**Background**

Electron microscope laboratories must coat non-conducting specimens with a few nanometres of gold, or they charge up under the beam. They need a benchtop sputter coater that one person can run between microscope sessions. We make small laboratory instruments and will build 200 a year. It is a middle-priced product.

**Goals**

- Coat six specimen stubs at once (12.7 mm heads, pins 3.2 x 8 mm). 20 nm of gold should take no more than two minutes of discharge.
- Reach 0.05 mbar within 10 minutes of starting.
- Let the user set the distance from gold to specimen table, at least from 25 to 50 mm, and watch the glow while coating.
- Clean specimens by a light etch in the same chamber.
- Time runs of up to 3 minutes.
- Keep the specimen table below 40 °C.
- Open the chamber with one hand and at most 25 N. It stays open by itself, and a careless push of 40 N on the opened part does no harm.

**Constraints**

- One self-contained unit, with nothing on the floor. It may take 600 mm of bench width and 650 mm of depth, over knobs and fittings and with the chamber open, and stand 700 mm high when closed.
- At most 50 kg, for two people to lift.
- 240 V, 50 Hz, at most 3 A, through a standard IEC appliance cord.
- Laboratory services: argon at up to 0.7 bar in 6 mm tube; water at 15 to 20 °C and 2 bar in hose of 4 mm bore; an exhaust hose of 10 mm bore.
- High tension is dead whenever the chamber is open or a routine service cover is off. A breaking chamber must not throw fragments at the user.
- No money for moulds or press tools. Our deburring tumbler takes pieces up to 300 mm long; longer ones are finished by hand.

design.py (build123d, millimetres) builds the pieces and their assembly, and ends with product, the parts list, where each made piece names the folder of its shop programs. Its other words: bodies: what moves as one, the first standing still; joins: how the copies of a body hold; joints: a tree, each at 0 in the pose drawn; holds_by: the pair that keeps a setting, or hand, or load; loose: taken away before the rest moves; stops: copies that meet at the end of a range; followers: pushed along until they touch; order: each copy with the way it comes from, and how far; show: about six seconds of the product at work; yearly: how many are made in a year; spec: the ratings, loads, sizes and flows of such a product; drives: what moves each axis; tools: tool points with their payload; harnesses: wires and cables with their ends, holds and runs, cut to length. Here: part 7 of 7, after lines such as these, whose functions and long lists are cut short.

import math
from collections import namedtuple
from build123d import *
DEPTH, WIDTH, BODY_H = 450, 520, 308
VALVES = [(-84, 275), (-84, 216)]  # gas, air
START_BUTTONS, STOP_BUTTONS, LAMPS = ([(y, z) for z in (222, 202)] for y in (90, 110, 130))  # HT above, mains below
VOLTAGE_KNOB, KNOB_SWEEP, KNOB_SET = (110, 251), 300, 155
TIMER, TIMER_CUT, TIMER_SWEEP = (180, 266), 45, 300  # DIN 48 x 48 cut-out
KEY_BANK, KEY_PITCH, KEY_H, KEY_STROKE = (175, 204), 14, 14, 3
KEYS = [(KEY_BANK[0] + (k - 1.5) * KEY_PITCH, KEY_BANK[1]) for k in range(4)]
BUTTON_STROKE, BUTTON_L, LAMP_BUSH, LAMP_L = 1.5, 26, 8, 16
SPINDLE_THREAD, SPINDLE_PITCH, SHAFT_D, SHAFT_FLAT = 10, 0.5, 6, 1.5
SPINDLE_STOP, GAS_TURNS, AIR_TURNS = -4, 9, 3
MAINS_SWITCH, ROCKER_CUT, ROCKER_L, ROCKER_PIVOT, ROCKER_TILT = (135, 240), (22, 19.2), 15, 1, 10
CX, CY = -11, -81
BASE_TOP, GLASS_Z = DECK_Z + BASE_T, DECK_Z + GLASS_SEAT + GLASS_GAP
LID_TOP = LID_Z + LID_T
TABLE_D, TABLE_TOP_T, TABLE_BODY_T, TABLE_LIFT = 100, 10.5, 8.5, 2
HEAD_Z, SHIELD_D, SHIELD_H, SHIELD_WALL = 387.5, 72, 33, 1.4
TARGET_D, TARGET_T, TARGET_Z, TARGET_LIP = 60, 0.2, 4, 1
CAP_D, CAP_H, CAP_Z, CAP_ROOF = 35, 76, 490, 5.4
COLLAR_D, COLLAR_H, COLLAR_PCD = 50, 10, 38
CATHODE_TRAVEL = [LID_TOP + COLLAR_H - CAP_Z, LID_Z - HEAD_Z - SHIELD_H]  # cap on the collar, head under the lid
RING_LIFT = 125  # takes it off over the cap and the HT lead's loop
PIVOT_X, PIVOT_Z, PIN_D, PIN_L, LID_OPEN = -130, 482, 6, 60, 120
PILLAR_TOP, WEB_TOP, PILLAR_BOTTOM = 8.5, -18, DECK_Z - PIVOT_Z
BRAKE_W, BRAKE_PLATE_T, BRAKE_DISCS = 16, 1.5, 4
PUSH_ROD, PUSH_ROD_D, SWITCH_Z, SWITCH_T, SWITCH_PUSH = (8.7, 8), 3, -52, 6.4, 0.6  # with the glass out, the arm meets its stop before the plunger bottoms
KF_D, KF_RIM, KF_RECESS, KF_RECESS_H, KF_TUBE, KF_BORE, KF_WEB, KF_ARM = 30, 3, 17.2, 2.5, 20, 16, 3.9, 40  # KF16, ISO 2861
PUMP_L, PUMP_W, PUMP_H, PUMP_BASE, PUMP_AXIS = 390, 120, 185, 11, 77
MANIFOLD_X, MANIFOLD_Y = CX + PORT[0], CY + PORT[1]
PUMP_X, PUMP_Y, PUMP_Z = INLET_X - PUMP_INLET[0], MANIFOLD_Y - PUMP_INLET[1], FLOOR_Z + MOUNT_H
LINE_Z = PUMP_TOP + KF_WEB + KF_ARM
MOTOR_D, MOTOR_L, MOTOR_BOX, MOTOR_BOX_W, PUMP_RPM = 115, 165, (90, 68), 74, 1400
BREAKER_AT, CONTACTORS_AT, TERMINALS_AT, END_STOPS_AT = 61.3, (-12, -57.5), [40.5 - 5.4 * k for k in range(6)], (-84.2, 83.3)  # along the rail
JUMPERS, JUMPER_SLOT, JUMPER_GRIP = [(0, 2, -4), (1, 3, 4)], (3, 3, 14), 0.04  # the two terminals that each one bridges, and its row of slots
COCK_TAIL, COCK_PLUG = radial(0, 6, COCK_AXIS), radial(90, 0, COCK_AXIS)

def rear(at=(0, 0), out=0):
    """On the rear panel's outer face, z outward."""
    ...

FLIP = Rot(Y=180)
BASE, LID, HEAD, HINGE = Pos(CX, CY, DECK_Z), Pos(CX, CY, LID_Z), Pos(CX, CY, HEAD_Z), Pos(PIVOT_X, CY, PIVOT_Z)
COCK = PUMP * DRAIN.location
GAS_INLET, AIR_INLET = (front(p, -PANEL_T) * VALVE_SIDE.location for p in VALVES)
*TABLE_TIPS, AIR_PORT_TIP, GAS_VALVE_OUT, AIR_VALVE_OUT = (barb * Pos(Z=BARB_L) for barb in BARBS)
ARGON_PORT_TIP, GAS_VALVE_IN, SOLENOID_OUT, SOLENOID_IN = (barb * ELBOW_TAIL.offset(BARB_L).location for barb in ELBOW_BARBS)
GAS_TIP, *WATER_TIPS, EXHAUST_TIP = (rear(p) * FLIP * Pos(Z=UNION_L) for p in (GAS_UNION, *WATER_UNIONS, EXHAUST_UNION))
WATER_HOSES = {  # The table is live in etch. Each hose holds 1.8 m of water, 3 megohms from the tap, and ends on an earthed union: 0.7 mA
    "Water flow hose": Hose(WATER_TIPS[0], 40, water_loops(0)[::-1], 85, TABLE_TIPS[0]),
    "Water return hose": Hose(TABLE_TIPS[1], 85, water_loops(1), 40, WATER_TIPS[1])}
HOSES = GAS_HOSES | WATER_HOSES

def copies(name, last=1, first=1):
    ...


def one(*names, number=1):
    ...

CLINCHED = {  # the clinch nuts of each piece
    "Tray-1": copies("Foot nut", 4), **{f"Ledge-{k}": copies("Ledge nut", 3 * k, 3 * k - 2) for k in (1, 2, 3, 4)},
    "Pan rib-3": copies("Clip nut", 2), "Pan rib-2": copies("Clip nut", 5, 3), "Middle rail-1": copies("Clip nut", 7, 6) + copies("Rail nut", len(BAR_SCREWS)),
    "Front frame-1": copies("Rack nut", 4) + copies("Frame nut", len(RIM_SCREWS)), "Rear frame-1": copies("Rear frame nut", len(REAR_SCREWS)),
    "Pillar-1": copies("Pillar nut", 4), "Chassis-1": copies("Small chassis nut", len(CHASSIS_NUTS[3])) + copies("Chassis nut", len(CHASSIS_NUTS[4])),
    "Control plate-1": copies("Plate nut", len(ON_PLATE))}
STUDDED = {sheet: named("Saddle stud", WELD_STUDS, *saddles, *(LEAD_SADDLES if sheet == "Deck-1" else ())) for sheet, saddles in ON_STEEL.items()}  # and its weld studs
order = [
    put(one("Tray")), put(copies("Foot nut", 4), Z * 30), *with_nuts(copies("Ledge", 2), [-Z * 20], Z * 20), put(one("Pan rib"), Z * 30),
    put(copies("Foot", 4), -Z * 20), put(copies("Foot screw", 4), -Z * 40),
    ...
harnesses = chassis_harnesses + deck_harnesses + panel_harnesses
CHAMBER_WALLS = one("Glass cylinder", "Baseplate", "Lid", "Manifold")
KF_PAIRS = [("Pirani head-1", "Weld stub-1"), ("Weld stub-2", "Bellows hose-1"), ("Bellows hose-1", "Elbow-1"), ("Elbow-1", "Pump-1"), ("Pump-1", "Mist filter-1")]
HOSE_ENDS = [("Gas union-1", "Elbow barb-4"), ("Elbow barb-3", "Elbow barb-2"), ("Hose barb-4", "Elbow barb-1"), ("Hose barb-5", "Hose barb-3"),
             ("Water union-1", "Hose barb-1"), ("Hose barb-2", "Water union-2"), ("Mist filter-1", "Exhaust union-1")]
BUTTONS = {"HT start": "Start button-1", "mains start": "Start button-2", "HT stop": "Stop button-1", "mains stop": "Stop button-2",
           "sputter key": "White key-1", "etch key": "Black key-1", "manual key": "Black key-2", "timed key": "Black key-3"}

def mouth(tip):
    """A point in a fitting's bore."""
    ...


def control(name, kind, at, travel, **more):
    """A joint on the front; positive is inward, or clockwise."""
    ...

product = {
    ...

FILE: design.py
    "bodies": {
        "cabinet": ["Tray-1"],
        "lid": one("Lid", "Arm", "Arm cover", "Arm grommet", "Arm top screw", "Port plug", "Port plug seal", "Lid earth tag", "Lid earth screw", "Lift tab", "Collar")
        + one("Lead clip", "Lead clip screw", "Switch setting screw", "Levelling screw", "Levelling nut", "Brake plate") + copies("Brake spring", BRAKE_DISCS)
        + ["Glass seal-2"] + copies("Pivot bush", 2) + copies("Arm cover screw", 4) + copies("Shoulder screw", 3)
        + copies("Hanger spring", 3) + copies("Hanger sleeve", 3) + copies("Stem seal", 2) + copies("Tab screw", 2) + copies("Collar screw", 4)
        + copies("Stem clamp screw", 4) + copies("Clamp pad", 4),
        "cathode": one("Stem", "Head plate", "Shield", "Head insulator", "Insulator seal", "Cathode cup", "Cathode seal", "Magnet", "Pole piece", "Target", "Target ring", "Conductor rod",
                       "Rod sleeve", "Top bush", "Terminal washer", "Terminal nut", "Terminal cap", "Cap set screw", "Screen tag", "Screen screw", "Cord bush")
        + copies("Terminal spring", 4),
        "spare ring": one("Spare shield ring"),
        "interlock": one("Push rod", "Lid switch plunger"),
        "pump rotor": one("Pump rotor"),
        "drain cock": one("Drain cock plug"),
        "gas valve": ["Gas needle-1", "Spindle seal-1", "Valve knob-1"],
        "air valve": ["Air spindle-1", "Spindle seal-2", "Valve knob-2"],
        "voltage": one("Voltage shaft", "Voltage knob"),
        "timer": one("Timer dial"),
        "mains switch": one("Mains rocker"),
        **{name: [copy] for name, copy in BUTTONS.items()},
    },
    "joins": [
        *[[name, sheet, "press"] for sheet, nuts in CLINCHED.items() for name in nuts],  # clinched: the sheet flows into the nut's undercut
        *[[name, "Tray-1", "weld"] for name in copies("Ledge", 2) + one("Pan rib")],  # spot welds at 40, dressed before coating
        *[[name, "Deck-1", "weld"] for name in copies("Ledge", 4, 3) + copies("Pan rib", 3, 2)],  # spot welds, likewise
        ["Deck bush-1", "Deck stiffener-1", "snap"], ["Mains switch-1", "Rear panel-1", "snap"], ["Cord bush-1", "Terminal cap-1", "snap"], ["Arm grommet-1", "Arm-1", "snap"],
        ["Middle rail-1", "Front frame-1", "weld"], ["Switch bracket-1", "Front frame-1", "weld"], ["Switch bracket-2", "Rear frame-1", "weld"],  # spot welds
        ["Pillar foot-1", "Pillar-1", "weld"],  # TIG
        *[[name, "Manifold-1", "weld"] for name in copies("Weld stub", 2)],  # TIG, helium tested
        *[[name, "Table body-1", "braze"] for name in one("Table top", "Table stalk")],  # silver foil, in the furnace
        *[[name, "Arm-1", "press"] for name in copies("Pivot bush", 2)],
        *[[name, "Pivot pin-1", "clamp"] for name in copies("Pivot clip", 2)],
        *[[half, flange, "clamp"] for k, flanges in enumerate(KF_PAIRS, 1) for half in copies("KF clamp half", 2 * k, 2 * k - 1) for flange in flanges],
        *[[name, fitting, "press"] for name, fittings in zip(one(*HOSES, "Exhaust hose"), HOSE_ENDS) for fitting in fittings],  # stretched over the barbs, which bite into the hose
        *[[clamp, name, "clamp"] for k, name in enumerate(one(*HOSES), 1) for clamp in copies("Hose clamp", 2 * k, 2 * k - 1)],
        *[[clamp, "Exhaust hose-1", "clamp"] for clamp in copies("Exhaust clamp", 2)],
        ["Drain hose-1", "Drain cock-1", "press"], ["Drain hose-1", "Hose plug-1", "press"], ["Drain clamp-1", "Drain hose-1", "clamp"],
        ["Glass seal-1", "Baseplate-1", "press"], ["Glass seal-2", "Lid-1", "press"],  # stretched onto the inner walls of their grooves
        ["Glass cylinder-1", "Glass seal-1", "rests"], ["Implosion guard-1", "Baseplate-1", "rests"],
        ["Push rod-1", "Lid switch plunger-1", "rests"],
        ["Pole piece-1", "Magnet-1", "magnet"],
        ["Valve knob-1", "Gas needle-1", "press"], ["Valve knob-2", "Air spindle-1", "press"], ["Voltage knob-1", "Voltage shaft-1", "press"],
        ["Timer clip-1", "Timer-1", "clamp"],
        *[[name, "DIN rail-1", "snap"] for name in one("Breaker") + copies("Contactor", 2) + copies("Rail terminal", len(TERMINALS_AT)) + copies("End stop", 2)],
        *[[f"Terminal jumper-{k}", f"Rail terminal-{n + 1}", "press"] for k, jumper in enumerate(JUMPERS, 1) for n in jumper[:2]],  # its sprung pins
        *[[sheet, name, "weld"] for sheet, studs in STUDDED.items() for name in studs],
        *[[name, "Bobbin-1", "glue"] for name in one("Primary winding", "Secondary casting", "E core")],  # set fast by the impregnating varnish
        ["Primary wrap-1", "Primary winding-1", "glue"], ["Secondary casting-1", "Secondary winding-1", "overmould"],
    ],
    "joints": [
        {"name": "lid", "type": "hinge", "on": "cabinet", "moves": "lid", "at": [PIVOT_X, CY, PIVOT_Z], "axis": [0, -1, 0], "range": [0, LID_OPEN],
         "holds_by": ["Friction washer-2", "Brake plate-1"]},
        {"name": "cathode height", "type": "slide", "on": "lid", "moves": "cathode", "at": [CX, CY, LID_TOP], "axis": [0, 0, 1], "range": CATHODE_TRAVEL,
         "holds_by": ["Clamp pad-4", "Stem-1"]},  # all four pads clamp alike
        {"name": "spare ring", "type": "slide", "on": "lid", "moves": "spare ring", "at": [CX, CY, LID_TOP + COLLAR_H], "axis": [0, 0, 1], "range": [0, RING_LIFT], "loose": True},
        {"name": "interlock", "type": "slide", "on": "cabinet", "moves": "interlock", "at": list((HINGE * Pos(*PUSH_ROD, WEB_TOP)).position), "axis": [0, 0, 1], "range": [0, SWITCH_PUSH]},
        {"name": "pump rotor", "type": "hinge", "on": "cabinet", "moves": "pump rotor", "at": [PUMP_X - MOTOR_L / 2, PUMP_Y, PUMP_Z + PUMP_AXIS], "axis": [1, 0, 0]},
        {"name": "drain cock", "type": "hinge", "on": "cabinet", "moves": "drain cock", "at": list((COCK * COCK_PLUG.location).position), "axis": [0, 0, 1], "range": [0, 90],
         "holds_by": ["Drain cock-1", "Drain cock plug-1"]},
        {"name": "mains switch", "type": "hinge", "on": "cabinet", "moves": "mains switch", "at": list(rear(MAINS_SWITCH, ROCKER_PIVOT).position), "axis": [0, 1, 0],
         "range": [0, 2 * ROCKER_TILT], "holds_by": ["Mains switch-1", "Mains rocker-1"]},
        control("gas valve", "screw", VALVES[0], [-360 * GAS_TURNS, 0], pitch=SPINDLE_PITCH),
        control("air valve", "screw", VALVES[1], [-360 * AIR_TURNS, 0], pitch=SPINDLE_PITCH),
        control("voltage", "hinge", VOLTAGE_KNOB, [-KNOB_SET, KNOB_SWEEP - KNOB_SET], holds_by=["Variable transformer-1", "Voltage shaft-1"]),
        control("timer", "hinge", TIMER, [0, TIMER_SWEEP], holds_by=["Timer-1", "Timer dial-1"]),
        # The buttons spring back; a key stays in until its neighbour is pressed. Both are inside the bought switches
        *[control(name, "slide", at, [0, KEY_STROKE if at in KEYS else BUTTON_STROKE]) for name, at in zip(BUTTONS, START_BUTTONS + STOP_BUTTONS + KEYS)],
    ],
    "stops": [
        {"joint": "lid", "at": 0, "between": ["Glass seal-2", "Glass cylinder-1"]},  # drawn under vacuum; vented, the O-rings lift the lid by 1.8
        {"joint": "lid", "at": LID_OPEN, "between": ["Arm-1", "Arm stop-1"]},
        {"joint": "cathode height", "at": CATHODE_TRAVEL[0], "between": ["Terminal cap-1", "Collar-1"]},
        {"joint": "cathode height", "at": CATHODE_TRAVEL[1], "between": ["Head plate-1", "Lid-1"]},
        {"joint": "gas valve", "at": 0, "between": ["Gas needle-1", "Valve body-1"]},
        {"joint": "air valve", "at": 0, "between": ["Air spindle-1", "Valve body-2"]},
        {"joint": "gas valve", "at": -360 * GAS_TURNS, "between": ["Gas needle-1", "Spindle stop screw-1"]},
        {"joint": "air valve", "at": -360 * AIR_TURNS, "between": ["Air spindle-1", "Spindle stop screw-2"]},
    ],
    "followers": [{"joint": "interlock", "between": ["Push rod-1", "Switch setting screw-1"], "toward": 1}],
    "drives": [{"joint": "pump rotor", "by": ["Pump motor-1", "Pump rotor-1"], "rated": 1.2, "peak": 2.5, "speed": 6 * PUMP_RPM, "brake": False}],
    "tools": [{"on": "Table top-1", "at": [CX, CY, BASE_TOP + TABLE_LIFT + TABLE_BODY_T + TABLE_TOP_T], "payload_kg": 0.2},
              {"on": "Target-1", "at": [CX, CY, HEAD_Z + TARGET_Z], "payload_kg": 0}],
    "harnesses": harnesses,
    "order": order,
    "show": [
        {"move": {"lid": LID_OPEN}, "seconds": 1.3},
        {"move": {"lid": 0}, "seconds": 1.3},
        {"move": {"cathode height": 22.5, "timer": 120, "voltage": -KNOB_SET, "mains switch": 2 * ROCKER_TILT}, "seconds": 0.8},
        {"move": {"mains start": BUTTON_STROKE, "sputter key": KEY_STROKE}, "seconds": 0.2},
        {"move": {"mains start": 0, "pump rotor": 1440, "gas valve": -600}, "seconds": 1, "steady": True},
        {"move": {"HT start": BUTTON_STROKE, "pump rotor": 1800}, "seconds": 0.25, "steady": True},
        {"move": {"HT start": 0, "pump rotor": 3240, "voltage": 0}, "light": True, "seconds": 1, "steady": True},
        {"move": {"mains stop": BUTTON_STROKE, "gas valve": 0, "air valve": -360}, "seconds": 0.6},
    ],
    "spec": {
        "grams": 40000,  # an estimate, with the pump's oil
        "size": [None, WIDTH, CAP_Z + CAP_H + 3],
        "volts": 240, "watts": 450, "rpm": PUMP_RPM, "mbar": 0.02,
        "vacuum": CHAMBER_WALLS, "meets": ["Ar plasma"],
        "wetted": one("Table body", "Table top", "Table stalk", *WATER_HOSES),
        "loads": [*[{"in": wall, "bar": 1} for wall in CHAMBER_WALLS], {"on": "Stem-1", "newtons": 50, "way": [0, 0, -1]}],
        "flows": [
            {"of": "argon", "bar": 0.7, "in": mouth(GAS_TIP), "out": mouth(SOLENOID_IN)},
            {"of": "argon", "bar": 0.7, "in": mouth(SOLENOID_OUT), "out": mouth(ARGON_PORT_TIP), "open": {"gas valve": -360 * GAS_TURNS}, "shut": {"gas valve": 0}},
            {"of": "air", "bar": 1, "in": mouth(AIR_INLET * FLIP), "out": mouth(AIR_PORT_TIP), "open": {"air valve": -360 * AIR_TURNS}, "shut": {"air valve": 0}},
            {"of": "water", "bar": 2, "in": mouth(WATER_TIPS[0]), "out": mouth(WATER_TIPS[1]), "bore": 2},
        ],
        "mates": [[f"Weld stub-{k}", "KF16 flange", [MANIFOLD_X + way * KF_ARM, MANIFOLD_Y, LINE_Z], [way, 0, 0]] for k, way in ((1, -1), (2, 1))],
    },
}
